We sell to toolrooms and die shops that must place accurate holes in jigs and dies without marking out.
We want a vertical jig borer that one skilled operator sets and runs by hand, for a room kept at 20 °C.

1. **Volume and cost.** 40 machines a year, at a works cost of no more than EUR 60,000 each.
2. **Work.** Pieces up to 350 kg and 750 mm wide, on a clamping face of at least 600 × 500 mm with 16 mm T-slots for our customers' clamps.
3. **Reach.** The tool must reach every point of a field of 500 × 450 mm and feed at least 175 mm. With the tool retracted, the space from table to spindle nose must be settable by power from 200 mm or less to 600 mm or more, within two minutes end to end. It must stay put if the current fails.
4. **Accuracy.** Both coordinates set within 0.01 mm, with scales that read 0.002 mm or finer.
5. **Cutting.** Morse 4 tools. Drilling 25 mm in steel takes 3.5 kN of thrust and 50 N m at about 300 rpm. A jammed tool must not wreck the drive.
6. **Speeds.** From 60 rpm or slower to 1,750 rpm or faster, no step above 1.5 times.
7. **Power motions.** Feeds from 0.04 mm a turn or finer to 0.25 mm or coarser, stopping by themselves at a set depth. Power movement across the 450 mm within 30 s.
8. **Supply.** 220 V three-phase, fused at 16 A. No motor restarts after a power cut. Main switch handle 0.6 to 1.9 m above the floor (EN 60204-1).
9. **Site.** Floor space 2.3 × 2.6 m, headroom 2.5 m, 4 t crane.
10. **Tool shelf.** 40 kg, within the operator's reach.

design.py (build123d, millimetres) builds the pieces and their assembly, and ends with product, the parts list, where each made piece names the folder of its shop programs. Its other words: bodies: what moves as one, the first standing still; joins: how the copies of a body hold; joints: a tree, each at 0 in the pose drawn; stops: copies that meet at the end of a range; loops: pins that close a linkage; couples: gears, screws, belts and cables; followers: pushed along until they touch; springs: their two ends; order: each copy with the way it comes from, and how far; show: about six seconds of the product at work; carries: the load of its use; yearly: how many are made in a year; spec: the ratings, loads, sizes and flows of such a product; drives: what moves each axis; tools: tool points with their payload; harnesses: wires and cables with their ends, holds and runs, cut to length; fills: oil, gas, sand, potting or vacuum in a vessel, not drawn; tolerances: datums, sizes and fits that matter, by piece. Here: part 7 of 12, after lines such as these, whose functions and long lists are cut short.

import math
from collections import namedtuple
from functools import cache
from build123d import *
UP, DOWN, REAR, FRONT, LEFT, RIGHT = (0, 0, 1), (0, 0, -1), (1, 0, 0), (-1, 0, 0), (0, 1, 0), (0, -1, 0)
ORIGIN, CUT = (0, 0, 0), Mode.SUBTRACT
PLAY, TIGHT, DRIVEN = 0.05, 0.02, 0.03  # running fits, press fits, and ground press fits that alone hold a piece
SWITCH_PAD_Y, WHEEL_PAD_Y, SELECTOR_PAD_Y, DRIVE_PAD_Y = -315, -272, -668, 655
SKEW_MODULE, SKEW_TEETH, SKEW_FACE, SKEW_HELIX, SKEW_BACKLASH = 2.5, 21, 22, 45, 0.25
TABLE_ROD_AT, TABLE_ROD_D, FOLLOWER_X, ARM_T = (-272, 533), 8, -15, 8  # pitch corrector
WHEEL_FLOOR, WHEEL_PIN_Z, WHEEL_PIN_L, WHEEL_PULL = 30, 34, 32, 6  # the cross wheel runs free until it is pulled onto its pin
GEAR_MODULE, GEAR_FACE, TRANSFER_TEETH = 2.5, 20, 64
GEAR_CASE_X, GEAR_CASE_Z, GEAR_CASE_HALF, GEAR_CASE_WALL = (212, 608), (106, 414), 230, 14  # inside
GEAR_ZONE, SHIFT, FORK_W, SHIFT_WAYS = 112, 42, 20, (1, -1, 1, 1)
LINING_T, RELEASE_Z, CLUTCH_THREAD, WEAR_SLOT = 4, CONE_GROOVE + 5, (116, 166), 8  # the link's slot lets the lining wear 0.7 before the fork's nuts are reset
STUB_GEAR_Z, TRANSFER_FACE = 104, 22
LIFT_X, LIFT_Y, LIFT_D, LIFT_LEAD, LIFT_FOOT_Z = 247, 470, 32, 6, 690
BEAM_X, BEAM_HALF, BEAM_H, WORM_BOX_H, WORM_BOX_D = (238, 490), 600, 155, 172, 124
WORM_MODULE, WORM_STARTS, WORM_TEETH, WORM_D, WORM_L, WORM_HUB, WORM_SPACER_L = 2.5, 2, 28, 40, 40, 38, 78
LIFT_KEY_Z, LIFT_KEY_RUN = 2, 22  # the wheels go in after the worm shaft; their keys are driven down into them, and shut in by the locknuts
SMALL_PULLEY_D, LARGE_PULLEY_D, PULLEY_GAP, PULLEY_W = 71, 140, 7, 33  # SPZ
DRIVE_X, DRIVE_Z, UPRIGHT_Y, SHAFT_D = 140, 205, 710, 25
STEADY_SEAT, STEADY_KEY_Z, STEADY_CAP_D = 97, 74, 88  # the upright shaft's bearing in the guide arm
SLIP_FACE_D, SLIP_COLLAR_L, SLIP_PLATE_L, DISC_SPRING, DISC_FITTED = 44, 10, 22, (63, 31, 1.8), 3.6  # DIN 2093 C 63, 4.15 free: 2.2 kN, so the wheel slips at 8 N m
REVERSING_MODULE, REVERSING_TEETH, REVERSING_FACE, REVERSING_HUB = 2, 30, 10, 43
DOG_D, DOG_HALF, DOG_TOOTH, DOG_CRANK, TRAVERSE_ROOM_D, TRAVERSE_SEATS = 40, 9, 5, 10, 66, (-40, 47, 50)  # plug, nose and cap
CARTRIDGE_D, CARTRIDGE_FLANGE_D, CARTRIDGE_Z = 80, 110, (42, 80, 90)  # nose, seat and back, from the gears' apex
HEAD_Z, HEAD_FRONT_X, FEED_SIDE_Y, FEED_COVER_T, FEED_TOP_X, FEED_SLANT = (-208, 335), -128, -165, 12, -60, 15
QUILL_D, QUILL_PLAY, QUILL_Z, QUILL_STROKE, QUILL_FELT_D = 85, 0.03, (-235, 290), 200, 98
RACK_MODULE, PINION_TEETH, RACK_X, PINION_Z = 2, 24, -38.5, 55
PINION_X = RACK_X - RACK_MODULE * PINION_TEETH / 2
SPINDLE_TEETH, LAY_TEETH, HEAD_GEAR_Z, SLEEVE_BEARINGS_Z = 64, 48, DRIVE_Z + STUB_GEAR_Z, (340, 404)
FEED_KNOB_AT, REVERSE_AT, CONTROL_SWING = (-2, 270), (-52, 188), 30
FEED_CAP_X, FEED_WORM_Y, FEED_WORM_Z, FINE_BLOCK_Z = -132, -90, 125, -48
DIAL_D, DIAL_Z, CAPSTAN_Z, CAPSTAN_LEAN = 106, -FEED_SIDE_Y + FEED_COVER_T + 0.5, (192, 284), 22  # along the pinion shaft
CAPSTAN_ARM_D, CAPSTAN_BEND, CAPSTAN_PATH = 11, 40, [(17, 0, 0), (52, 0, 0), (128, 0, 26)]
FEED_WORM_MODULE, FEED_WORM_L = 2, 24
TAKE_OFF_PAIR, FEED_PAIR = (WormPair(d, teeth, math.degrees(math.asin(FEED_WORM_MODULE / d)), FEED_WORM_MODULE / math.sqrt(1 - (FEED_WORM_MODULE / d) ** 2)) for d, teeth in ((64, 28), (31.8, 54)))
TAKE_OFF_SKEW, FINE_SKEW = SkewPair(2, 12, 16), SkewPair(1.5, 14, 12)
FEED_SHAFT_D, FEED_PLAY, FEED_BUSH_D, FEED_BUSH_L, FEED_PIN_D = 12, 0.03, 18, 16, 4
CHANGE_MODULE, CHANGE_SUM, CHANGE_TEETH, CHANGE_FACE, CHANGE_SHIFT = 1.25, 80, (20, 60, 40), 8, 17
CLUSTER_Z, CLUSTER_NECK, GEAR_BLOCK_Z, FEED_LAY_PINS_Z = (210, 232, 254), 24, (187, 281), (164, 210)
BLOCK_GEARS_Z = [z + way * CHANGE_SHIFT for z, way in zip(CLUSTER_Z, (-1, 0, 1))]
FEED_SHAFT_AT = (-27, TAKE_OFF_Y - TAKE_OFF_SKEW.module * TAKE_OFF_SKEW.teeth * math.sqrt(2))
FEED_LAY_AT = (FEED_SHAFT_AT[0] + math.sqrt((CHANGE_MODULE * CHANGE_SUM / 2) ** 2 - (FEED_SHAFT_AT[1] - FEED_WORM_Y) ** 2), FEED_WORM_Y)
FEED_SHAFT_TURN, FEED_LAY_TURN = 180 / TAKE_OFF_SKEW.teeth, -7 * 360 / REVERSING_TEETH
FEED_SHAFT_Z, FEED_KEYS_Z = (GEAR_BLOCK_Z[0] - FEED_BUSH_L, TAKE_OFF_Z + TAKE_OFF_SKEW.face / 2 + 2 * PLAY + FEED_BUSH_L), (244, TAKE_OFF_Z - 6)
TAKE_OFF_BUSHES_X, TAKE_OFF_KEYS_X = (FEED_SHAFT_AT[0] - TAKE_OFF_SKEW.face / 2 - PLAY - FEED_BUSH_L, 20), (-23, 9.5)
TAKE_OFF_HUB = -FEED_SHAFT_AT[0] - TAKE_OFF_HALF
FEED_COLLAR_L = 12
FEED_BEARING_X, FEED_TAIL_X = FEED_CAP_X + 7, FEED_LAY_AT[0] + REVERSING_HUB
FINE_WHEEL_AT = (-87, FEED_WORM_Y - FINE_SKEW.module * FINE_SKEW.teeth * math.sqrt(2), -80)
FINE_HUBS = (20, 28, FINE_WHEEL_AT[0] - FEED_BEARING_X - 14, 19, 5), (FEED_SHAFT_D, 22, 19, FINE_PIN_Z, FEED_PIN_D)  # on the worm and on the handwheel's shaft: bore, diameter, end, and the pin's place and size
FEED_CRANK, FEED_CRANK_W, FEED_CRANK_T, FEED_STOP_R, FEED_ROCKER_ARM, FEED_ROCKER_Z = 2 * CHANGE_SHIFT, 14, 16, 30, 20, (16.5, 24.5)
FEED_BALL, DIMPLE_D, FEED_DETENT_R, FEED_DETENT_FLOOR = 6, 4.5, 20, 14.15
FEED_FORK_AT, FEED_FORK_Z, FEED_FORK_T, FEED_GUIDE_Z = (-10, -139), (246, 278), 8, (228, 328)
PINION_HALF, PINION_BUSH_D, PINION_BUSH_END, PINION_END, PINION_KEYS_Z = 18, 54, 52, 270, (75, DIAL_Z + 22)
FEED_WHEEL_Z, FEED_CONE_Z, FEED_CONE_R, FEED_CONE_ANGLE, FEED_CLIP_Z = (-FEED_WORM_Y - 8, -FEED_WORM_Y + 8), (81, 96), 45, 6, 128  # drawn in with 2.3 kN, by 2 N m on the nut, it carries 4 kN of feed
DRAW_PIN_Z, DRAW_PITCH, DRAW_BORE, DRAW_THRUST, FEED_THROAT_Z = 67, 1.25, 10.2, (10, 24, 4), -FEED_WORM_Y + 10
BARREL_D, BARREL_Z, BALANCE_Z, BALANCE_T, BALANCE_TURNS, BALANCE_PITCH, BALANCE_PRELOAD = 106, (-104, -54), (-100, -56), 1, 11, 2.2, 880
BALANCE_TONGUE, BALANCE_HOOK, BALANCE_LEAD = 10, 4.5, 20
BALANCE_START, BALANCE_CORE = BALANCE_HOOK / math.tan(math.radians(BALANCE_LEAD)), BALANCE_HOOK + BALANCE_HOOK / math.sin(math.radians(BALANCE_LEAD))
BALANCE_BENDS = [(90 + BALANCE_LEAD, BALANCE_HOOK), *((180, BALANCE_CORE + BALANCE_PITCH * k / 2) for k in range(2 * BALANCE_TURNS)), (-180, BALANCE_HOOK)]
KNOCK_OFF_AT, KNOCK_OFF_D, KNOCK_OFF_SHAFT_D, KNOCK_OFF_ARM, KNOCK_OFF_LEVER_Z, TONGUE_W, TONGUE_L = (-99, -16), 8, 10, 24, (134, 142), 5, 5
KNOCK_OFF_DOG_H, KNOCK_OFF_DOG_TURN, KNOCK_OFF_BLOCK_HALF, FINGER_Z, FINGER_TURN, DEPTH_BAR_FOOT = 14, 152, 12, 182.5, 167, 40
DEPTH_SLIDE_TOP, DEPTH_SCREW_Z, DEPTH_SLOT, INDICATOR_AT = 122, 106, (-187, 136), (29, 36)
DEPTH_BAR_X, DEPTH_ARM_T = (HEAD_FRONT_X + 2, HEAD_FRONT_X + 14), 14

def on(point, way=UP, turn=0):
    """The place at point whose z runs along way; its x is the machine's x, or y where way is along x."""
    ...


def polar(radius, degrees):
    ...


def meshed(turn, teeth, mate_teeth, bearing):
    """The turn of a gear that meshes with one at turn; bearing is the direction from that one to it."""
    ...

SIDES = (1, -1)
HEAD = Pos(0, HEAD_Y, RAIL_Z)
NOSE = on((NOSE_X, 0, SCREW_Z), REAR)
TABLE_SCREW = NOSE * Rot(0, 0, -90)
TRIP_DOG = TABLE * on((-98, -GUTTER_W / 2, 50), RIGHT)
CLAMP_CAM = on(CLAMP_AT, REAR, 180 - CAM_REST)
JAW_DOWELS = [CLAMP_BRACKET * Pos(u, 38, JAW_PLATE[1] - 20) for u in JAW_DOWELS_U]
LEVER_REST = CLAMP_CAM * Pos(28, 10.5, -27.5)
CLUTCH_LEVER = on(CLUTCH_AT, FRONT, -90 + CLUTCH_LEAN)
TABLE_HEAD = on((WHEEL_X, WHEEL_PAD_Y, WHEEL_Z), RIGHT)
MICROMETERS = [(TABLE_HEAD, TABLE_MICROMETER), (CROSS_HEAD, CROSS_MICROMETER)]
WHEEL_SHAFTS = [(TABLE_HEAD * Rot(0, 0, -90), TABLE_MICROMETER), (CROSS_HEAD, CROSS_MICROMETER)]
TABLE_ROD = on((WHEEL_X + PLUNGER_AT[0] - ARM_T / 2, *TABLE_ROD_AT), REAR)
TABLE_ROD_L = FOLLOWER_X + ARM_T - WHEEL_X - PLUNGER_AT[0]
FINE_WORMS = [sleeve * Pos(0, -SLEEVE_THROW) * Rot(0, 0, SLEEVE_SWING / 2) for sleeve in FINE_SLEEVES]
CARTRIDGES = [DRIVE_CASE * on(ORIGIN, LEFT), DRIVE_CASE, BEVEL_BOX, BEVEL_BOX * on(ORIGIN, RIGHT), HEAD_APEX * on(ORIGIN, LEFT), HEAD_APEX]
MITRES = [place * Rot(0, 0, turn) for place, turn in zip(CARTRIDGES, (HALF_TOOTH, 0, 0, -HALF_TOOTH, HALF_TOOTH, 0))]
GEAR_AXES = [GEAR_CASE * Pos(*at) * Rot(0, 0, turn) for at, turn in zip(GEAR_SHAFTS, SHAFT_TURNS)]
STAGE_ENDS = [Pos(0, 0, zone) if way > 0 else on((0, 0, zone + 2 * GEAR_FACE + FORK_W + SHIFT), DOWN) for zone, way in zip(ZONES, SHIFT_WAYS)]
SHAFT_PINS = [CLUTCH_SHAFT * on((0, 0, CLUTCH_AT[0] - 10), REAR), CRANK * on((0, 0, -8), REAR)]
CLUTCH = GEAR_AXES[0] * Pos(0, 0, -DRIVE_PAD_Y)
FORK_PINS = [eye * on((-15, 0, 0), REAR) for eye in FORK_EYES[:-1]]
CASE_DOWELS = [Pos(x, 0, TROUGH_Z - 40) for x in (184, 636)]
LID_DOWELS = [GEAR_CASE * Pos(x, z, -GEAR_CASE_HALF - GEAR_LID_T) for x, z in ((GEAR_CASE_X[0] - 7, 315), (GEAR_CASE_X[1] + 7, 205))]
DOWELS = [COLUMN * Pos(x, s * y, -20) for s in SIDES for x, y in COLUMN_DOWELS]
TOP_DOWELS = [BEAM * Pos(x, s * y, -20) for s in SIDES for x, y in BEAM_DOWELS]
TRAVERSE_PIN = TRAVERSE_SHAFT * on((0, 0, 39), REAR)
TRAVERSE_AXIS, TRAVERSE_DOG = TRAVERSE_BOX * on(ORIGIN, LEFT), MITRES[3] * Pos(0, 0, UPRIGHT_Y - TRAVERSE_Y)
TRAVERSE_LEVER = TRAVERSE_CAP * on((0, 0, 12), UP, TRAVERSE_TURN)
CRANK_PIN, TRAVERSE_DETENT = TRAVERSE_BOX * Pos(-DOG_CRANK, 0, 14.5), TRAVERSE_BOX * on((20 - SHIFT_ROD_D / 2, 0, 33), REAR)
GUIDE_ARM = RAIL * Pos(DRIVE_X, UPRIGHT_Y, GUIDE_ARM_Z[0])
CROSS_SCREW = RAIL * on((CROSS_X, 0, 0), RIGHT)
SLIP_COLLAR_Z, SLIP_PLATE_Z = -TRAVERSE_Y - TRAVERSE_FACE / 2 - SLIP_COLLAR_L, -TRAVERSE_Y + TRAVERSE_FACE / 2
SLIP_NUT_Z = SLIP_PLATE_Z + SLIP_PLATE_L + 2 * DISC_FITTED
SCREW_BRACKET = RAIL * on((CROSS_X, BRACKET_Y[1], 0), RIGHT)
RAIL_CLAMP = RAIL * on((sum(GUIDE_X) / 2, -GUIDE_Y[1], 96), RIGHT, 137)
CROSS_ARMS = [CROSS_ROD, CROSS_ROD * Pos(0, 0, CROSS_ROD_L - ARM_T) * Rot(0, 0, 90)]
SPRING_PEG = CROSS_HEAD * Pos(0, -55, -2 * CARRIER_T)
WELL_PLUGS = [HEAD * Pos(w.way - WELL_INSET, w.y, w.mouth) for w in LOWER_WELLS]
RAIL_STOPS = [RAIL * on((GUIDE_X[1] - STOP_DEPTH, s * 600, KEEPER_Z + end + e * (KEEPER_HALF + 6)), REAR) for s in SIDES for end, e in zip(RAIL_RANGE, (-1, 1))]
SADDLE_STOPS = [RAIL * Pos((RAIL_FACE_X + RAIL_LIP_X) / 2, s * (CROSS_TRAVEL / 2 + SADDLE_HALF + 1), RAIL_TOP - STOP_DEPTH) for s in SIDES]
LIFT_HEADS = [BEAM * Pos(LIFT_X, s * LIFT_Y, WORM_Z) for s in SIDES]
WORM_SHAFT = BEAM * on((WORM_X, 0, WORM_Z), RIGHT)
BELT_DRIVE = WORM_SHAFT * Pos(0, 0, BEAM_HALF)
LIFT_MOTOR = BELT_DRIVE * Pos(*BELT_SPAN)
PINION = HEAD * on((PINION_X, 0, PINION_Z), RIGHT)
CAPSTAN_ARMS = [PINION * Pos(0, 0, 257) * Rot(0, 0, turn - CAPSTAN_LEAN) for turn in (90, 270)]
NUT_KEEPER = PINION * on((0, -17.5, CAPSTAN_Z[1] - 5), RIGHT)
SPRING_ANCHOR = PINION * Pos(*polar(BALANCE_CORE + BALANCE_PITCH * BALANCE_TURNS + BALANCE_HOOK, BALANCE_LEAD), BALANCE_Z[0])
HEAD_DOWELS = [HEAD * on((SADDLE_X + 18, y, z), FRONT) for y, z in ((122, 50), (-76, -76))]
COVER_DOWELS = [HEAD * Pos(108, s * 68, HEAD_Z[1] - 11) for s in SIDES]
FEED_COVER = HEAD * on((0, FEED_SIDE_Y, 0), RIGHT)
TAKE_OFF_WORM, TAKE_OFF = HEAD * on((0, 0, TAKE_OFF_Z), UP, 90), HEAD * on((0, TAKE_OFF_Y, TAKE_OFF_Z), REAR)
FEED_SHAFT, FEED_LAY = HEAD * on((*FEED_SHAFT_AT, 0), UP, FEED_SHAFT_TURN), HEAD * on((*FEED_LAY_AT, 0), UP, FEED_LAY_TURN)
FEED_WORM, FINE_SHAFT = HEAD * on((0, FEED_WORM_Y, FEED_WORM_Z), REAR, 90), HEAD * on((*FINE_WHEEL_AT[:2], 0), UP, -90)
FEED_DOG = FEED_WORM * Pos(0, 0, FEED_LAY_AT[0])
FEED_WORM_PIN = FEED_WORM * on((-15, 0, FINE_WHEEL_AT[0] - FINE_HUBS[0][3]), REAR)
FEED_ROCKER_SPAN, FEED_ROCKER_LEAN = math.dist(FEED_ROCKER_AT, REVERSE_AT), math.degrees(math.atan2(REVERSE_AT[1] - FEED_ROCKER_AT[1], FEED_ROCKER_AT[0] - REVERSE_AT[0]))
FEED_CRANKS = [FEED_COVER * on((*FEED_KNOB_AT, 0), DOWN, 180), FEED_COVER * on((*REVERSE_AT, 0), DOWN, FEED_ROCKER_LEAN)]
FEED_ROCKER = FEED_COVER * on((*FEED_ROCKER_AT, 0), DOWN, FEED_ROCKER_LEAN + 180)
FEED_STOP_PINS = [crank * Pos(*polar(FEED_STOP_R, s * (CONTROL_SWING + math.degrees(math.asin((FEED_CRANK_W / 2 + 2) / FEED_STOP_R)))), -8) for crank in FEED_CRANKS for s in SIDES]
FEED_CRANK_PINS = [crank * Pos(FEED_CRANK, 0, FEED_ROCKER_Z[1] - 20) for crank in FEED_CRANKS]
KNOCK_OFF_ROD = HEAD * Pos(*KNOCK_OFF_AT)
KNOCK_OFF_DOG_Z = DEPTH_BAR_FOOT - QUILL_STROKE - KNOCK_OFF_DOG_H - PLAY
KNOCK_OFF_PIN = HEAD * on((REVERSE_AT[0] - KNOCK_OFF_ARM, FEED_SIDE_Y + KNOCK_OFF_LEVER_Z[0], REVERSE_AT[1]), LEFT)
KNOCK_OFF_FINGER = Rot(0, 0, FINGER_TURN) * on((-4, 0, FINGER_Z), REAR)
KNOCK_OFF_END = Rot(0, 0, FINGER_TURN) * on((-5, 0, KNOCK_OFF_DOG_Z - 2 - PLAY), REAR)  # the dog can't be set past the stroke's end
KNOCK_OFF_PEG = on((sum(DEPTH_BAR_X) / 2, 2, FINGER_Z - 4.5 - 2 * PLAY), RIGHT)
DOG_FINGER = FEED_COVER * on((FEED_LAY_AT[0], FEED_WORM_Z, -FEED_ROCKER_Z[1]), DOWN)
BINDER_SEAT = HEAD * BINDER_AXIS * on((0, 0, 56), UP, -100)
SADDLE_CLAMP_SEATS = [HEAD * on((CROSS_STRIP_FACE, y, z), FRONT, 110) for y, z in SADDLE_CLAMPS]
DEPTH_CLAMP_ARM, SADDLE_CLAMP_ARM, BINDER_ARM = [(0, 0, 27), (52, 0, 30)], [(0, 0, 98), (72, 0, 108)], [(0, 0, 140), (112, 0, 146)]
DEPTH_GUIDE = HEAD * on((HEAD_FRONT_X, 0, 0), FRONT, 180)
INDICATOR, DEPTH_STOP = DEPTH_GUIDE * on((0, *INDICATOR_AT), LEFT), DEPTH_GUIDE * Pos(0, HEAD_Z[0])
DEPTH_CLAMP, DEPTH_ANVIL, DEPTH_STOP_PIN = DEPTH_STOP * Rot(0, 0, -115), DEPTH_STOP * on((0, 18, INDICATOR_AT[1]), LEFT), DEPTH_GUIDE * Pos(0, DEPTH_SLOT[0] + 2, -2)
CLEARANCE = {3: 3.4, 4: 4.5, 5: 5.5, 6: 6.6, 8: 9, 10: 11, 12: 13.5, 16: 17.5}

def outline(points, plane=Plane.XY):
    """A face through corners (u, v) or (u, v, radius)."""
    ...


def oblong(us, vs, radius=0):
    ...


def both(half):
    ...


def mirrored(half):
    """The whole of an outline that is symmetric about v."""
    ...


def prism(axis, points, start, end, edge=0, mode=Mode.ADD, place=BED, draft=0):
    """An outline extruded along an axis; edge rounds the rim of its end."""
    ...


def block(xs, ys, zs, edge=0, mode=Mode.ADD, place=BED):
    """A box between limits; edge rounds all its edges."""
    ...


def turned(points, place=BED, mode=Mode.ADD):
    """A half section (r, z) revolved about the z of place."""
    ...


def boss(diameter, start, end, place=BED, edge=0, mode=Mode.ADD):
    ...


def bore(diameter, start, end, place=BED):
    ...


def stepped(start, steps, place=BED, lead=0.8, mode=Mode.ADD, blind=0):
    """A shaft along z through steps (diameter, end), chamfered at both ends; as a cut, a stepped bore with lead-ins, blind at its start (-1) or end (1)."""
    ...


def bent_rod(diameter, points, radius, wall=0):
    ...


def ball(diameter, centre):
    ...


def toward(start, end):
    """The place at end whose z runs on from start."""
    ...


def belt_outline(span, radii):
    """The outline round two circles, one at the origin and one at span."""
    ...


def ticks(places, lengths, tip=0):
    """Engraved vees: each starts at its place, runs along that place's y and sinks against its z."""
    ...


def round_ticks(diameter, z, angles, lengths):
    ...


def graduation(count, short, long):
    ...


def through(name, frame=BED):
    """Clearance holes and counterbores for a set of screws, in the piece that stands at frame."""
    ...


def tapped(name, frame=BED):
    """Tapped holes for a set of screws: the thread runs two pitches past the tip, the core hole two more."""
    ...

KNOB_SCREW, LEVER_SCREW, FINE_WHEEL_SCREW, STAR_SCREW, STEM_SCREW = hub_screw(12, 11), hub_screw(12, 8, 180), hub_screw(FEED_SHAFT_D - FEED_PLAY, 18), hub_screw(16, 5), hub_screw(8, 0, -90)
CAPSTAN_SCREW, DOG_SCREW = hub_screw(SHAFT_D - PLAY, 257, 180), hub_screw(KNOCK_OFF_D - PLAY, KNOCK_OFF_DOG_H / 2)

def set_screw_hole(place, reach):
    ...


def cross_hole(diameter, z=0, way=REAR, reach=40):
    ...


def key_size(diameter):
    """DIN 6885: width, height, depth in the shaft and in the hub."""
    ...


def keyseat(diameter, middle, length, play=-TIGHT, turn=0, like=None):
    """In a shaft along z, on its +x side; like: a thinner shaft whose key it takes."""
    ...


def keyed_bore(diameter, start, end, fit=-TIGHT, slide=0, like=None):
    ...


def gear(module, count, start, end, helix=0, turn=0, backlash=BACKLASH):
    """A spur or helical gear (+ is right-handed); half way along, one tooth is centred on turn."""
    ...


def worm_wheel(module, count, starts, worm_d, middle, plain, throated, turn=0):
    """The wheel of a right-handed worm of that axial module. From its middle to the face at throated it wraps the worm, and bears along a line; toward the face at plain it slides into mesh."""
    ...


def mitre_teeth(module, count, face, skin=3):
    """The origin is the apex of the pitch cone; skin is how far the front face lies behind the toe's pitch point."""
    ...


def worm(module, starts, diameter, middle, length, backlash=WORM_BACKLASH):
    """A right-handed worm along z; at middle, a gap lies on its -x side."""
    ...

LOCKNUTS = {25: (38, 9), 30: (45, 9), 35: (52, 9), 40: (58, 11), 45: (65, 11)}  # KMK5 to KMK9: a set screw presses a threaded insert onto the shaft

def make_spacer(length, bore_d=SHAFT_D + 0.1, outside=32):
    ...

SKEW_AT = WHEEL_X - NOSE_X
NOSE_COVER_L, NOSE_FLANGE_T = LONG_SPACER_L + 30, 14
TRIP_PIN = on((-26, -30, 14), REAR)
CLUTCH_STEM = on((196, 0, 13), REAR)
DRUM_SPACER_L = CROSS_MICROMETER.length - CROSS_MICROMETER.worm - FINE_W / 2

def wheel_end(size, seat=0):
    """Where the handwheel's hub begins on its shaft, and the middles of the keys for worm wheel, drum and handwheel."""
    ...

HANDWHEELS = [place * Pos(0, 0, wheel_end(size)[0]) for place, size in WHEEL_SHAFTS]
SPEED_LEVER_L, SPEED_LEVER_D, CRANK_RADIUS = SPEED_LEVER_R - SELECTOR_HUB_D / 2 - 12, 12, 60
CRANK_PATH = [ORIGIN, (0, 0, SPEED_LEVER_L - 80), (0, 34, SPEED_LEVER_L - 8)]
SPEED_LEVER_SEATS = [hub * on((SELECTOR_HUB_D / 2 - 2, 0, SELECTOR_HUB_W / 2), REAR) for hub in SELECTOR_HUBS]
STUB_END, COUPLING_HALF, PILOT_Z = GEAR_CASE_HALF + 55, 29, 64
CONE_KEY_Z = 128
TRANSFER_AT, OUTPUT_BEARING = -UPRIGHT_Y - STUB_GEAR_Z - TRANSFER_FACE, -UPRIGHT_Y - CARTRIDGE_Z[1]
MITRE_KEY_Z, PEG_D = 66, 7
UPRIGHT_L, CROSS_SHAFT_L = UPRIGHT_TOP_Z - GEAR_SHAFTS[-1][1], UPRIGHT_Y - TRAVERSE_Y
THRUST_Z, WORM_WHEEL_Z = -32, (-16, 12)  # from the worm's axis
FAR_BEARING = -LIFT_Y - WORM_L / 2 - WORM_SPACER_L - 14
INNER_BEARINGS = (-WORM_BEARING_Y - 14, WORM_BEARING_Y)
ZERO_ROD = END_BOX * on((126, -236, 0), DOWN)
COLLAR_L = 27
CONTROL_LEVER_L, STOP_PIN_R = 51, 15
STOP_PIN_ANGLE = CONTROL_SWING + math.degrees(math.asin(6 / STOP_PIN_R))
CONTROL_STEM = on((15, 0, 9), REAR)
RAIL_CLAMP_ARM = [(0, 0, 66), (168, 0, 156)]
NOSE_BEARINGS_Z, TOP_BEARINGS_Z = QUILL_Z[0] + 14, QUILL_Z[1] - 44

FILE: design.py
def make_take_off_gear():
    module, count, face = TAKE_OFF_SKEW
    with BuildPart() as wheel:
        gear(module, count, *both(face / 2), -SKEW_HELIX, backlash=SKEW_BACKLASH)  # left-handed, so that the rear reversing gear feeds down
        boss(26, 0, TAKE_OFF_HUB)
        keyed_bore(FEED_SHAFT_D, -face / 2, TAKE_OFF_HUB, fit=0)
    return wheel.part


def make_feed_shaft(ends, keys=(), pins=()):
    with BuildPart() as shaft:
        stepped(ends[0], [(FEED_SHAFT_D - FEED_PLAY, ends[1] - 0.5)])
        for z in keys:
            keyseat(FEED_SHAFT_D, z, 20)
        for z in pins:
            cross_hole(FEED_PIN_D, z)
    return shaft.part


def make_feed_cluster():
    """It slides on the feed shaft; as drawn, its middle gear is in mesh."""
    groove, bearing = FEED_KNOB_AT[1], math.degrees(math.atan2(*(a - b for a, b in zip(FEED_SHAFT_AT[::-1], FEED_LAY_AT[::-1]))))
    with BuildPart() as cluster:
        for count, z in zip(CHANGE_TEETH, CLUSTER_Z):
            gear(CHANGE_MODULE, count, z, z + CHANGE_FACE, turn=meshed(FEED_LAY_TURN, CHANGE_SUM - count, count, bearing) - FEED_SHAFT_TURN)
        turned([(0, CLUSTER_Z[0]), (10.5, CLUSTER_Z[0]), (10.5, CLUSTER_Z[1]), (13, CLUSTER_Z[1]), (13, CLUSTER_Z[2]), (22, CLUSTER_Z[2]), (22, groove + 8, 1), (0, groove + 8)])
        turned(oblong((CLUSTER_NECK / 2, 23), [groove + z for z in both(FEED_FORK_T / 2 + PLAY)]), mode=CUT)
        keyed_bore(FEED_SHAFT_D, CLUSTER_Z[0], groove + 8, 0, PLAY)
    return cluster.part


def make_feed_gear_block():
    low, high = GEAR_BLOCK_Z
    with BuildPart() as gears:
        for count, z in zip(CHANGE_TEETH, BLOCK_GEARS_Z):
            gear(CHANGE_MODULE, CHANGE_SUM - count, z, z + CHANGE_FACE)
        stepped(low + PLAY, [(21, high - PLAY)], lead=0.5)
        stepped(low + PLAY, [(FEED_SHAFT_D, high - PLAY)], lead=0.5, mode=CUT)
        cross_hole(FEED_PIN_D, FEED_LAY_PINS_Z[1])
    return gears.part


def make_feed_mitre():
    end = GEAR_BLOCK_Z[0] - FEED_BUSH_L - FEED_WORM_Z
    with BuildPart() as wheel:
        front = mitre_teeth(REVERSING_MODULE, REVERSING_TEETH, REVERSING_FACE, 2)
        boss(22, front, end - PLAY)
        bore(FEED_SHAFT_D, front, end)
        cross_hole(FEED_PIN_D, FEED_LAY_PINS_Z[0] - FEED_WORM_Z, reach=12)
    return wheel.part


def make_feed_worm():
    """Its z is the machine's x."""
    front, apex, shoulder = FEED_BEARING_X, FEED_LAY_AT[0], FINE_WHEEL_AT[0] + FINE_SKEW.face / 2
    with BuildPart() as shaft:
        worm(FEED_PAIR.axial, 1, FEED_PAIR.d, PINION_X, FEED_WORM_L)
        stepped(front - 4, [(20, front - 1.3), (19, front), (20, shoulder), (26, apex - REVERSING_HUB), (20 - PLAY, FEED_TAIL_X + 14)])
        keyseat(20, apex, 25)
        cross_hole(FINE_HUBS[0][4], FINE_WHEEL_AT[0] - FINE_HUBS[0][3])
    return shaft.part


def make_fine_feed_gear(bore_d, hub_d, hub_end, pin_z, pin_d):
    module, count, face = FINE_SKEW
    with BuildPart() as wheel:
        gear(module, count, *both(face / 2), SKEW_HELIX, backlash=SKEW_BACKLASH)
        boss(min(hub_d, 25), 0, hub_end)  # the hob runs out over this neck
        boss(hub_d, pin_z - 5, hub_end)
        stepped(-face / 2, [(bore_d, hub_end)], lead=0.5, mode=CUT)
        cross_hole(pin_d, pin_z)
    return wheel.part


def feed_cone_point(z):
    return FEED_CONE_R - (z - FEED_CONE_Z[0]) * math.tan(math.radians(FEED_CONE_ANGLE)), z


def make_feed_wheel():
    """It runs loose on the pinion shaft until the cone is drawn into it."""
    mouth, floor = FEED_WHEEL_Z
    with BuildPart() as wheel:
        worm_wheel(FEED_PAIR.axial, FEED_PAIR.teeth, 1, FEED_PAIR.d, -FEED_WORM_Y, mouth, FEED_THROAT_Z)
        turned([(0, floor), (50, floor), (50, floor + 7, 2), (17, floor + 7, 2), (17, FEED_CLIP_Z), (0, FEED_CLIP_Z)])
        turned([(0, mouth), feed_cone_point(mouth), feed_cone_point(floor), (0, floor)], mode=CUT)
        stepped(floor, [(SHAFT_D, FEED_CLIP_Z)], lead=0.5, mode=CUT)
    return wheel.part


def make_feed_cone():
    start = PINION_BUSH_END + 2
    with BuildPart() as cone:
        turned([(0, start), (20, start, 1), (20, FEED_CONE_Z[0], 2), *map(feed_cone_point, FEED_CONE_Z), (0, FEED_CONE_Z[1])])
        keyed_bore(SHAFT_D, start, FEED_CONE_Z[1], 0, PLAY)
        cross_hole(5, DRAW_PIN_Z, LEFT)
    return cone.part


def make_draw_rod():
    with BuildPart() as rod:
        stepped(DRAW_PIN_Z - 7, [(10, PINION_END - 10), (6.2, PINION_END - 7), (8, PINION_END + 18)])
        cross_hole(5, DRAW_PIN_Z, LEFT)
    return rod.part


def make_pinion_shaft():
    """Bored for the draw rod, and slit at its far end for the balance spring."""
    with BuildPart() as shaft:
        stepped(BALANCE_Z[0], [(SHAFT_D - PLAY, -PINION_HALF), (30 - PLAY, PINION_BUSH_END), (SHAFT_D - PLAY, FEED_CLIP_Z), (23.9, FEED_CLIP_Z + 1.3), (SHAFT_D - PLAY, PINION_END - DRAW_THRUST[2])])
        gear(RACK_MODULE, PINION_TEETH, *both(PINION_HALF))
        for z in PINION_KEYS_Z:
            keyseat(SHAFT_D, z, 40)
        bore(DRAW_BORE, DRAW_PIN_Z - 12, PINION_END)
        cross_hole(5 + 2 * DRAW_PITCH, DRAW_PIN_Z, LEFT)
        block(both(SHAFT_D), both(0.6), BALANCE_Z, mode=CUT)
    return shaft.part


def make_pinion_bush():
    with BuildPart() as bush:
        stepped(PINION_HALF + PLAY, [(42, PINION_HALF + 8), (PINION_BUSH_D + 3 * TIGHT, PINION_BUSH_END)])
        stepped(PINION_HALF + PLAY, [(30, PINION_BUSH_END)], mode=CUT)
    return bush.part


def make_balance_spring():
    """A spiral of half circles, as it sits with the quill up: 5.6 N m there and 8.7 with the quill down, against 5.1 of the quill's weight."""
    with BuildPart() as spring:
        with BuildSketch(Plane.XY.offset(BALANCE_Z[0])):
            with BuildLine() as edge:
                tips = []
                for side in both(BALANCE_T / 2):
                    arc = Line((-BALANCE_TONGUE, side), (BALANCE_START, side))
                    for angle, radius in BALANCE_BENDS:
                        arc = JernArc(arc @ 1, arc % 1, radius - math.copysign(1, angle) * side, angle)
                    tips.append(arc @ 1)
                Line(*tips)
                Line(*((-BALANCE_TONGUE, side) for side in both(BALANCE_T / 2)))
            make_face(edge.edges())
        extrude(amount=BALANCE_Z[1] - BALANCE_Z[0], dir=UP)
    return spring.part


def make_control_spindle():
    """The crank behind the feed knob and the reverse lever; the origin is on the cover's inner face, and z points inward."""
    with BuildPart() as spindle:
        with BuildSketch(Plane.XY.offset(PLAY)) as crank:
            Circle(11)
            SlotCenterPoint((FEED_CRANK / 2, 0), (FEED_CRANK, 0), FEED_CRANK_W)
            fillet(crank.vertices().filter_by_position(Axis.X, 8, 9), 6)
        extrude(amount=FEED_CRANK_T - PLAY)
        stepped(-FEED_COVER_T - 18.1, [(12 + DRIVEN, -FEED_COVER_T - 0.1), (14 - PLAY, 2)])
        bore(FEED_BALL + 0.1, 0, FEED_DETENT_FLOOR, Pos(FEED_DETENT_R, 0))
        bore(6, 0, FEED_CRANK_T, Pos(FEED_CRANK, 0))
        tongue(FEED_CRANK_T - TONGUE_L, FEED_CRANK_T, mode=CUT)
    return spindle.part


def make_feed_fork():
    """It slides on a guide rod; the knob's crank pin works in its slot."""
    (a, b), (x, y), groove, gap = FEED_SHAFT_AT, FEED_FORK_AT, FEED_KNOB_AT[1], CLUSTER_NECK / 2 + 2 * PLAY
    with BuildPart() as fork:
        prism("z", oblong((a - 20, x + 9), (y - 9, y + 9), 4), *FEED_FORK_Z)
        prism("z", [(a - 20, y), (x + 9, y), (x + 9, y + 9), (a + 20, b + 6, 3), (a - 20, b + 6, 3)], groove - FEED_FORK_T / 2, groove + FEED_FORK_T / 2)
        prism("z", oblong((a - gap, a + gap), (b - gap, b + 20), gap), *FEED_FORK_Z, mode=CUT)
        prism("y", oblong((a - 25, a), (groove - 3 - PLAY, groove + 3 + PLAY), 3), y - 9, y - 1, mode=CUT)
        bore(10 + PLAY, *FEED_FORK_Z, Pos(x, y))
    return fork.part


def make_dog_finger():
    """It reaches from the rocker into the dog's groove."""
    length = FEED_WORM_Y - FEED_SIDE_Y - FEED_ROCKER_Z[1] - DOG_D / 2 + 4.5
    with BuildPart() as finger:
        stepped(-8, [(6 + DRIVEN, 0), (12, length - 7), (6, length)], lead=0.5)
    return finger.part


def make_feed_rocker():
    """A bell crank: its fork takes the reverse lever's pin, its short arm carries the dog's finger."""
    under, top = FEED_ROCKER_Z
    finger = (FEED_ROCKER.inverse() * DOG_FINGER).position
    with BuildPart() as rocker:
        with BuildSketch(Plane.XY.offset(under)) as plate:
            add(outline(oblong((-8, FEED_ROCKER_SPAN - FEED_CRANK + 10), both(8), 3)))
            SlotCenterPoint((finger.X / 2, finger.Y / 2), (finger.X, finger.Y), 14)
            Circle(12)
            fillet([corner for corner in plate.vertices() if abs(math.hypot(corner.X, corner.Y) - 12) < 0.01], 4.5)
            with Locations((FEED_ROCKER_SPAN - FEED_CRANK + 10, 0)):
                SlotOverall(30, 6 + 2 * PLAY, mode=CUT)
        extrude(amount=top - under)
        boss(20, PLAY, under)
        bore(10, 0, top)
        bore(6, under, top, Pos(finger.X, finger.Y))
    return rocker.part


def make_feed_rocker_stud():
    with BuildPart() as stud:
        stepped(-8, [(8 + TIGHT, 0), (10 - PLAY, FEED_ROCKER_Z[1] + PLAY), (16, FEED_ROCKER_Z[1] + 3)], lead=0.5)
    return stud.part


# The reverse lever lifts a rod for down feed and lowers it for up feed. The depth bar pushes it back, and so throws the feed out 2 short of the dog, or of the stroke's top.
# The dog is set through the depth guide's slot, for depths from 36 down to the rod's end pin at the stroke's end; the rest is fed by hand to the indicator.

def tongue(start, end, play=0, mode=Mode.ADD):
    prism("z", oblong(both((KNOCK_OFF_SHAFT_D - 0.5 - play) / 2), both((TONGUE_W - play) / 2), (TONGUE_W - play) / 2), start, end, mode=mode)


def make_knock_off_shaft():
    with BuildPart() as shaft:
        boss(KNOCK_OFF_SHAFT_D - PLAY, FEED_CRANK_T + 0.2, KNOCK_OFF_LEVER_Z[0])
        tongue(FEED_CRANK_T - TONGUE_L + 0.5, KNOCK_OFF_LEVER_Z[1], PLAY)
    return shaft.part


def make_knock_off_lever():
    pin = (FEED_CRANKS[1].inverse() * KNOCK_OFF_PIN).position
    with BuildPart() as lever:
        prism("z", belt_outline((pin.X, pin.Y), (8, 6)), *KNOCK_OFF_LEVER_Z)
        tongue(*KNOCK_OFF_LEVER_Z, mode=CUT)
        bore(6, *KNOCK_OFF_LEVER_Z, Pos(pin.X, pin.Y))
    return lever.part


def make_knock_off_block():
    pin, z = REVERSE_AT[0] - KNOCK_OFF_ARM - KNOCK_OFF_AT[0], REVERSE_AT[1]
    ends = z - KNOCK_OFF_BLOCK_HALF, z + KNOCK_OFF_BLOCK_HALF
    with BuildPart() as yoke:
        prism("z", [(-6.5, -6.5, 6), (pin + 7, -6.5), (pin + 7, 6.5), (-6.5, 6.5, 6)], *ends)
        prism("y", oblong((pin - 4, pin + 20), (z - 3 - PLAY, z + 3 + PLAY)), -7, 7, mode=CUT)
        bore(KNOCK_OFF_D, *ends)
        bore(5, -3, 20, KNOCK_OFF_FINGER)
    return yoke.part


def make_knock_off_rod():
    with BuildPart() as rod:
        stepped(KNOCK_OFF_DOG_Z - 8, [(KNOCK_OFF_D - PLAY, REVERSE_AT[1] + KNOCK_OFF_BLOCK_HALF)], lead=0.5)
        bore(4, -3, 20, KNOCK_OFF_END)
        bore(5, -3, 20, KNOCK_OFF_FINGER)
    return rod.part


def make_knock_off_dog():
    with BuildPart() as dog:
        prism("z", [(-7, -7, 7), (27, -7, 2), (27, 7, 2), (-7, 7, 7)], 0, KNOCK_OFF_DOG_H)
        bore(KNOCK_OFF_D, 0, KNOCK_OFF_DOG_H)
        set_screw_hole(DOG_SCREW, 16)
    return dog.part


def make_depth_dial():
    with BuildPart() as dial:
        turned([(0, 0), (DIAL_D / 2, 0), (DIAL_D / 2, 10), (48, CAPSTAN_Z[0] - DIAL_Z), (0, CAPSTAN_Z[0] - DIAL_Z)])
        keyed_bore(SHAFT_D, 0, CAPSTAN_Z[0] - DIAL_Z, fit=0)
        round_ticks(DIAL_D, 0, [math.degrees(2 * k / (RACK_MODULE * PINION_TEETH / 2)) for k in range(75)], graduation(75, 4, 8))  # 2 of travel each
    return dial.part

def make_capstan_hub():
    with BuildPart() as hub:
        turned([(0, CAPSTAN_Z[0]), (24, CAPSTAN_Z[0]), (24, 240), (32, 243, 4), (32, 271, 4), (22, 274), (22, CAPSTAN_Z[1]), (0, CAPSTAN_Z[1])])
        keyed_bore(SHAFT_D, *CAPSTAN_Z, fit=0)
        for arm in CAPSTAN_ARMS:
            bore(CAPSTAN_ARM_D - 2 * TIGHT, CAPSTAN_PATH[0][0], 33, PINION.inverse() * arm * on(ORIGIN, REAR))
        set_screw_hole(CAPSTAN_SCREW, 13)
        bore(6, -10, 6, PINION.inverse() * NUT_KEEPER)
    return hub.part


def make_capstan_arm():
    with BuildPart() as arm:
        bent_rod(CAPSTAN_ARM_D, CAPSTAN_PATH, CAPSTAN_BEND)
    return arm.part


def make_capstan_ball():
    with BuildPart() as knob:
        ball(22, ORIGIN)
        block(both(12), both(12), (-12, -8.5), mode=CUT)
        stepped(-8.5, [(CAPSTAN_ARM_D - 4 * TIGHT, 0)], lead=0.6, mode=CUT, blind=1)
    return knob.part


def make_capstan_nut():
    """Knurled. It bears by a needle thrust bearing on the pinion shaft's end to draw the cone in, and on the screw in its groove to push it out."""
    end = PINION_END - CAPSTAN_Z[1]
    with BuildPart() as nut:
        turned([(0, 0.5), (21, 0.5, 1), (21, 6), (19, 6), (19, 10), (21, 10), (21, 22, 6), (0, 22)])
        stepped(end, [(SHAFT_D - 0.2, -8.1), (18, -1.9), (SHAFT_D - 0.2, 2)])
        stepped(end, [(8, end + 22), (6.75, end + 26)], lead=0.5, mode=CUT, blind=1)
    return nut.part


def make_fine_handwheel():
    top = FINE_BLOCK_Z - FINE_WHEEL_AT[2] - 2 * PLAY
    with BuildPart() as wheel:
        turned([(0, -6), (15, -6), (15, -2), (42, -2), (42, -6), (52, -6, 5), (52, 6, 5), (42, 6), (42, 3), (27, 3), (27, top), (0, top)])
        bore(FEED_SHAFT_D, -6, top)
        set_screw_hole(FINE_WHEEL_SCREW, 16)
    return wheel.part


def make_fine_feed_collar():
    with BuildPart() as collar:
        add(make_spacer(FEED_COLLAR_L, FEED_SHAFT_D, 22))
        cross_hole(FEED_PIN_D, 6)
    return collar.part


# ---------------------------------------------------------------- depth gauge
# An arm on the quill's top carries the slide and its indicator down to a stop, which is clamped anywhere along the guide.

DEPTH_SCALE = graduation(QUILL_STROKE // 2 + 1, 3, 6)


def make_depth_guide():
    ends = HEAD_Z[0], HEAD_Z[1] - 2
    with BuildPart() as guide:
        prism("z", oblong(both(35), ends, 4), 0, 8)
        prism("y", mirrored([(17, 2), (17, 5), (13, 5), (13, 8)]), *ends, mode=CUT)
        prism("z", oblong(both(6), DEPTH_SLOT, 6), 0, 3, mode=CUT)
        ticks([Pos(13, DEPTH_SLIDE_TOP - 2 * k, 8) * Rot(0, 0, -90) for k in range(len(DEPTH_SCALE))], DEPTH_SCALE)
        through("Depth guide screw", DEPTH_GUIDE)
    return guide.part


def make_depth_arm():
    with BuildPart() as arm:
        with BuildSketch(Plane.XY.offset(QUILL_Z[1])):
            add(outline(oblong((DEPTH_BAR_X[0], -30), both(7), 2)))
            Circle(QUILL_D / 2 - 0.5)
            Circle(16, mode=CUT)
        extrude(amount=DEPTH_ARM_T)
        through("Depth arm screw", HEAD)
        through("Depth bar screw", HEAD)
    return arm.part


def make_depth_bar():
    """Its nose reaches through the guide's slot to the slide."""
    (front, back), nose = DEPTH_BAR_X, HEAD_FRONT_X - 2.1
    with BuildPart() as bar:
        prism("y", [(back, QUILL_Z[1]), (front, QUILL_Z[1]), (front, DEPTH_SCREW_Z + 8, 4), (nose, DEPTH_SCREW_Z + 8), (nose, DEPTH_SCREW_Z - 8), (front, DEPTH_SCREW_Z - 8, 4),
                    (front, DEPTH_BAR_FOOT), (back, DEPTH_BAR_FOOT)], *both(5))
        bore(4, -3, 7, KNOCK_OFF_PEG)
        tapped("Depth bar screw", HEAD)
        tapped("Depth slide screw", HEAD)
    return bar.part


def make_depth_slide():
    with BuildPart() as slide:
        prism("y", mirrored([(16.9, 2.1), (16.9, 4.9), (12.9, 4.9), (12.9, 14)]), 50, DEPTH_SLIDE_TOP)
        block(both(12.9), (24, 50), (8.5, 14))
        prism("y", mirrored([(12.9, 10), (12.9, 48, 12)]), 24, 34)
        bore(8, -6, 6, DEPTH_GUIDE.inverse() * INDICATOR)
        set_screw_hole(DEPTH_GUIDE.inverse() * INDICATOR * STEM_SCREW, 3)
        through("Depth slide screw", DEPTH_GUIDE)
    return slide.part


def make_indicator():
    with BuildPart() as indicator:
        stepped(-13, [(4, -7), (8, 12)], lead=0.5)
        turned([(0, -9), (21, -9, 2), (21, 11, 1.5), (18.5, 11), (18.5, 10), (0, 10)], on((0, 0, 29), REAR))
    return indicator.part


def make_depth_stop():
    """The origin is on the clamp screw's axis."""
    with BuildPart() as stop:
        prism("z", oblong(both(17), (-10, 28), 3), 8, 14)
        prism("y", mirrored([(10, 10), (10, 46, 9)]), 8, 18)
        bore(8, -10, 0, DEPTH_STOP.inverse() * DEPTH_ANVIL)
        bore(CLEARANCE[6], 8, 14)
        bore(4, 0, 16, DEPTH_STOP.inverse() * DEPTH_STOP_PIN)
    return stop.part


def make_depth_stop_nut():
    with BuildPart() as nut:
        prism("y", mirrored([(16.8, 2.2), (16.8, 5), (12.9, 5), (12.9, 7.8)]), -10, 38)
        bore(6, 0, 8)
        bore(4.1, 0, 16, DEPTH_STOP.inverse() * DEPTH_STOP_PIN)
    return nut.part


def make_depth_anvil():
    with BuildPart() as anvil:
        stepped(-10, [(8, -2), (6.5, 0), (42, 6)], lead=0.6)
    return anvil.part


def make_depth_clamp_screw():
    with BuildPart() as screw:
        stepped(2.3, [(6, 12), (4.6, 14), (14, 34)], lead=0.5)
        bore(5, -14, 0, toward(*DEPTH_CLAMP_ARM[::-1]))
    return screw.part


# ---------------------------------------------------------------- bearings, keys, locknuts and knobs: what, where, and on which copies

def along(place, *stations):
    return [place * Pos(0, 0, z) for z in stations]


MITRE_COPIES = ["Mitre gear-1", "Mitre gear-2", "Sliding mitre gear-1", "Mitre gear-3", "Sliding mitre gear-2", "Mitre gear-4"]
GEAR_SHAFT_COPIES = ["Gearbox end shaft-1", "Gearbox shaft-1", "Gearbox shaft-2", "Gearbox shaft-3", "Gearbox end shaft-2"]
STUBS = [(0, "Mitre stub-1"), (5, "Mitre stub-2")]
SPEED_LEVER_COPIES = ["Cranked speed lever-1", "Speed lever-1", "Cranked speed lever-2", "Speed lever-2"]
WHEEL_SHAFT_COPIES = ["Table wheel shaft-1", "Cross screw-1"]
Fitting = namedtuple("Fitting", "kind places shaft housing", defaults=[None])
BEARINGS = {
    "table screw": Fitting("7205", along(NOSE, 0, NOSE_COVER_L - 15), "Table screw-1", "Nose cover-1"),
    "table wheel shaft": Fitting("6205", along(TABLE_HEAD, WHEEL_PAD_Y + 16), "Table wheel shaft-1", "Table drum housing-1"),
    **{f"drum {k}": Fitting("6205", along(place, size.length), WHEEL_SHAFT_COPIES[k], f"Drum cover-{k + 1}") for k, (place, size) in enumerate(MICROMETERS)},
    "output": Fitting("6205", along(GEAR_AXES[-1], OUTPUT_BEARING), "Output shaft-1", "Drive case-1"),
    "pilot": Fitting("6204", along(CLUTCH, PILOT_Z), "Input shaft-1", "Clutch cup-1"),
    "release": Fitting("6008", along(CLUTCH, RELEASE_Z), "Clutch cone-1", "Clutch fork-1"),
    **{f"case {k}": Fitting("6204", along(place, GEAR_CASE_HALF), GEAR_SHAFT_COPIES[k], "Gear case-1") for k, place in enumerate(GEAR_AXES)},
    **{f"lid {k}": Fitting("6204", along(place, -GEAR_CASE_HALF - 14), GEAR_SHAFT_COPIES[k], "Gear case lid-1") for k, place in enumerate(GEAR_AXES)},
    "worm shaft": Fitting("6204", along(WORM_SHAFT, FAR_BEARING, BEAM_HALF - 14, *INNER_BEARINGS), "Worm shaft-1", "Top beam-1"),
    "upright": Fitting("6204", along(MITRES[1], UPRIGHT_L - 15), "Upright shaft-1", "Top arm-1"),
    "steady": Fitting("6008", along(GUIDE_ARM, STEADY_SEAT - 15), "Steady sleeve-1", "Guide arm-1"),
    "cross shaft": Fitting("6204", along(TRAVERSE_AXIS, REVERSING_HUB), "Cross shaft-1", "Traverse nose-1"),
    **{f"mitre {k}": Fitting("6008", along(place, CARTRIDGE_Z[0], CARTRIDGE_Z[2] - 15), MITRE_COPIES[k], f"Cartridge-{k + 1}") for k, place in enumerate(CARTRIDGES)},
    "feed worm": Fitting("6204", along(FEED_WORM, FEED_BEARING_X), "Feed worm-1", "Head-1"),
    "sleeve": Fitting("6009", along(HEAD, *SLEEVE_BEARINGS_Z), "Spindle gear-1", "Head cover-1"),
    "nose": Fitting("7008", along(HEAD, NOSE_BEARINGS_Z, NOSE_BEARINGS_Z + 15), "Spindle-1", "Quill-1"),
    "top": Fitting("7007", along(HEAD, TOP_BEARINGS_Z, TOP_BEARINGS_Z + 14), "Spindle-1", "Quill-1"),
    **{f"lift {k}": Fitting("51206", along(place, THRUST_Z), f"Lift screw-{k + 1}", "Top beam-1") for k, place in enumerate(LIFT_HEADS)},
}
NUTS = {
    "table screw": Fitting(25, [NOSE * on((0, 0, -DRUM_SPACER_L), DOWN)], "Table screw-1"),  # clear of the cover, where a key reaches its set screw
    "table wheel shaft": Fitting(25, [TABLE_HEAD * on((0, 0, WHEEL_PAD_Y - SKEW_FACE / 2), DOWN)], "Table wheel shaft-1"),
    "cross screw": Fitting(25, [SCREW_BRACKET * on((0, 0, -COLLAR_L - z), DOWN) for z in (0, LOCKNUTS[25][1])], "Cross screw-1"),
    "slip clutch": Fitting(30, along(CROSS_SCREW, SLIP_NUT_Z), "Cross screw-1"),
    "release": Fitting(40, along(CLUTCH, RELEASE_Z + 15), "Clutch cone-1"),
    **{f"lift {k}": Fitting(25, along(place, WORM_WHEEL_Z[1]), f"Lift screw-{k + 1}") for k, place in enumerate(LIFT_HEADS)},
    **{f"mitre {k}": Fitting(40, along(place, CARTRIDGE_Z[2]), MITRE_COPIES[k]) for k, place in enumerate(MITRES)},
    "top": Fitting(35, along(HEAD, TOP_BEARINGS_Z + 28), "Spindle-1"),
    "nose": Fitting(40, along(HEAD, NOSE_BEARINGS_Z + 30), "Spindle-1"),
    "sleeve": Fitting(45, along(HEAD, SLEEVE_BEARINGS_Z[1] + 16), "Spindle gear-1"),
}


def keyed(diameter, length, place, stations, holder, like=None):
    width, height, depth, _ = key_size(like or diameter)
    return Fitting(f"{width}x{height}x{length}", along(place * Pos(diameter / 2 - depth, 0, 0), *stations), holder)


KEYS = {
    "table screw": keyed(25, 20, TABLE_SCREW, [SKEW_AT], "Table screw-1"),
    "table wheel shaft": keyed(25, 20, WHEEL_SHAFTS[0][0], [WHEEL_PAD_Y], "Table wheel shaft-1"),
    **{f"drum {k}": keyed(25, 20, place, wheel_end(size)[1][:3 - k], WHEEL_SHAFT_COPIES[k]) for k, (place, size) in enumerate(WHEEL_SHAFTS)},
    **{f"lift {k}": keyed(25, 20, place, [LIFT_KEY_Z], f"Lift screw-{k + 1}") for k, place in enumerate(LIFT_HEADS)},
    **{f"stub {k}": keyed(25, 20, MITRES[k], [STUB_GEAR_Z + TRANSFER_FACE / 2], stub) for k, stub in STUBS},
    **{f"mitre {k}": keyed(25, 40, MITRES[k], [MITRE_KEY_Z], stub) for k, stub in STUBS},
    "main motor": keyed(28, 40, GEAR_AXES[0], [36 - DRIVE_PAD_Y], "Main motor shaft-1"),
    "capstan": keyed(25, 40, PINION, PINION_KEYS_Z, "Pinion shaft-1"),
    **{f"gearbox {k}": keyed(20, 25, GEAR_AXES[k], [16 - STUB_END], GEAR_SHAFT_COPIES[k]) for k in (0, 4)},
    **{f"coupling {k}": keyed(20, 25, GEAR_AXES[k], [-STUB_END - 15], shaft) for k, shaft in ((0, "Input shaft-1"), (4, "Output shaft-1"))},
    "clutch": keyed(25, 40, CLUTCH, [CONE_KEY_Z], "Input shaft-1"),
    "worm shaft": keyed(20, 25, BELT_DRIVE, [PULLEY_GAP + PULLEY_W / 2], "Worm shaft-1"),
    "lift motor": keyed(19, 25, LIFT_MOTOR, [23.5], "Lift motor shaft-1"),
    "dog": keyed(20, 25, TRAVERSE_DOG, [0], "Cross shaft-1"),
    "traverse": keyed(30, 20, CROSS_SCREW, [SLIP_PLATE_Z + SLIP_PLATE_L / 2], "Cross screw-1"),
    "take-off worm": keyed(45, 20, TAKE_OFF_WORM, [0], "Spindle gear-1", like=FEED_SHAFT_D),
    "take-off": keyed(FEED_SHAFT_D, 20, TAKE_OFF, TAKE_OFF_KEYS_X, "Take-off shaft-1"),
    "feed shaft": keyed(FEED_SHAFT_D, 20, FEED_SHAFT, FEED_KEYS_Z, "Feed shaft-1"),
    "feed dog": keyed(20, 25, FEED_DOG, [0], "Feed worm-1"),
}
TABLE_CLAMP_LEVER, TABLE_CLAMP_L = CLAMP_CAM * on((18, 0, 0), REAR), 198
CONTROLS = [FEED_COVER * on((*FEED_KNOB_AT, FEED_COVER_T)), FEED_COVER * on((*REVERSE_AT, FEED_COVER_T), UP, 172), TRAVERSE_LEVER]
FLUTED_KNOBS = [*(place * Pos(0, 0, 8.1) for place in FINE_WORMS), CONTROLS[0] * Pos(0, 0, 0.1)]
CONTROL_HUBS = [place * Pos(0, 0, 0.1) for place in CONTROLS[1:]]
CONTROL_LEVERS = [place * CONTROL_STEM for place in CONTROL_HUBS]
STAR_KNOB = SADDLE_CLAMP_SEATS[0] * Pos(0, 0, 72)
KNOBS = {
    **{f"speed {k}": Fitting(32, along(SPEED_LEVER_SEATS[k], SPEED_LEVER_L), SPEED_LEVER_COPIES[k]) for k in (1, 3)},
    **{f"speed {k}": Fitting(32, [SPEED_LEVER_SEATS[k] * toward(*CRANK_PATH[1:])], SPEED_LEVER_COPIES[k]) for k in (0, 2)},
    "table clamp": Fitting(32, along(TABLE_CLAMP_LEVER, TABLE_CLAMP_L), "Table clamp lever-1"),
    "clutch": Fitting(32, along(CLUTCH_LEVER * CLUTCH_STEM, 18), "Clutch lever stem-1"),
    "rail clamp": Fitting(32, [RAIL_CLAMP * toward(*RAIL_CLAMP_ARM)], "Rail clamp lever-1"),
    "traverse": Fitting(32, along(CONTROL_LEVERS[1], CONTROL_LEVER_L), "Control lever-2"),
    "binder": Fitting(32, [BINDER_SEAT * toward(*BINDER_ARM)], "Binder lever-1"),
    "reverse": Fitting(20, along(CONTROL_LEVERS[0], CONTROL_LEVER_L), "Control lever-1"),
    "zero": Fitting(20, along(ZERO_ROD, 84), "Zero rod-1"),
}

Pins = namedtuple("Pins", "kind places")
PINS = {
    "corrector": Pins("Dowel pin 4x16", [arm * on((0, -8, ARM_T / 2), LEFT) for arm in along(TABLE_ROD, 0, TABLE_ROD_L - ARM_T) + CROSS_ARMS]),
    "lever stop": Pins("Dowel pin 4x16", FEED_STOP_PINS + [TRAVERSE_LEVER * Pos(*polar(STOP_PIN_R, s * STOP_PIN_ANGLE), -20) for s in SIDES]),
    "depth stop": Pins("Dowel pin 4x16", [DEPTH_STOP_PIN]),
    "knock-off": Pins("Dowel pin 4x16", [HEAD * KNOCK_OFF_PEG, KNOCK_OFF_ROD * KNOCK_OFF_END]),
    "jaw": Pins("Dowel pin 8x20", JAW_DOWELS),
    "crank": Pins("Dowel pin 6x20", [CRANK_PIN, *FEED_CRANK_PINS[::-1], KNOCK_OFF_PIN]),
    "head cover": Pins("Dowel pin 6x20", COVER_DOWELS),
    "clutch shaft": Pins("Dowel pin 6x32", [place * Pos(0, 0, -16) for place in SHAFT_PINS]),
    "handwheel": Pins("Dowel pin 6x32", [HANDWHEELS[1] * on((-WHEEL_PIN_L / 2, 0, WHEEL_PIN_Z), REAR)]),
    "worm": Pins("Dowel pin 6x32", [WORM_SHAFT * on((-16, 0, WORM_HUB - 9 - s * LIFT_Y), REAR) for s in SIDES]),
    "spring peg": Pins("Dowel pin 8x20", [SPRING_PEG]),
    "gear case": Pins("Dowel pin 8x20", CASE_DOWELS),
    "trip": Pins("Dowel pin 8x55", [TRIP_DOG * TRIP_PIN]),
    "lever rest": Pins("Dowel pin 8x55", [LEVER_REST]),
    "spring anchor": Pins("Dowel pin 8x55", [SPRING_ANCHOR]),
    "lid": Pins("Dowel pin 8x55", [place * Pos(0, 0, -13) for place in LID_DOWELS]),
    "column": Pins("Dowel pin 12x40", DOWELS),
    "beam": Pins("Dowel pin 12x40", TOP_DOWELS),
    "head": Pins("Dowel pin 12x40", HEAD_DOWELS),
    "fork": Pins("Spring pin 5x30", FORK_PINS),
    "mitre": Pins("Spring pin 5x30", [TRAVERSE_PIN * Pos(0, 0, -15)]),
    "finger": Pins("Spring pin 5x30", [KNOCK_OFF_ROD * KNOCK_OFF_FINGER]),
    "feed worm": Pins("Spring pin 5x30", [FEED_WORM_PIN]),
    "well": Pins("Dowel pin 8x20", WELL_PLUGS),
    "rail stop": Pins("Dowel pin 12x40", RAIL_STOPS),
    "saddle stop": Pins("Dowel pin 12x40", SADDLE_STOPS),
}
HIGH_GEARS = [axis * end for axis, end in zip(GEAR_AXES[1:], STAGE_ENDS)]
LOW_GEARS = [place * Pos(0, 0, GEAR_FACE + FORK_W + SHIFT) for place in HIGH_GEARS]
HIGH_GEAR_COPIES = ["High gear-1", "High gear-2", "High gear-3", "Output high gear-1"]
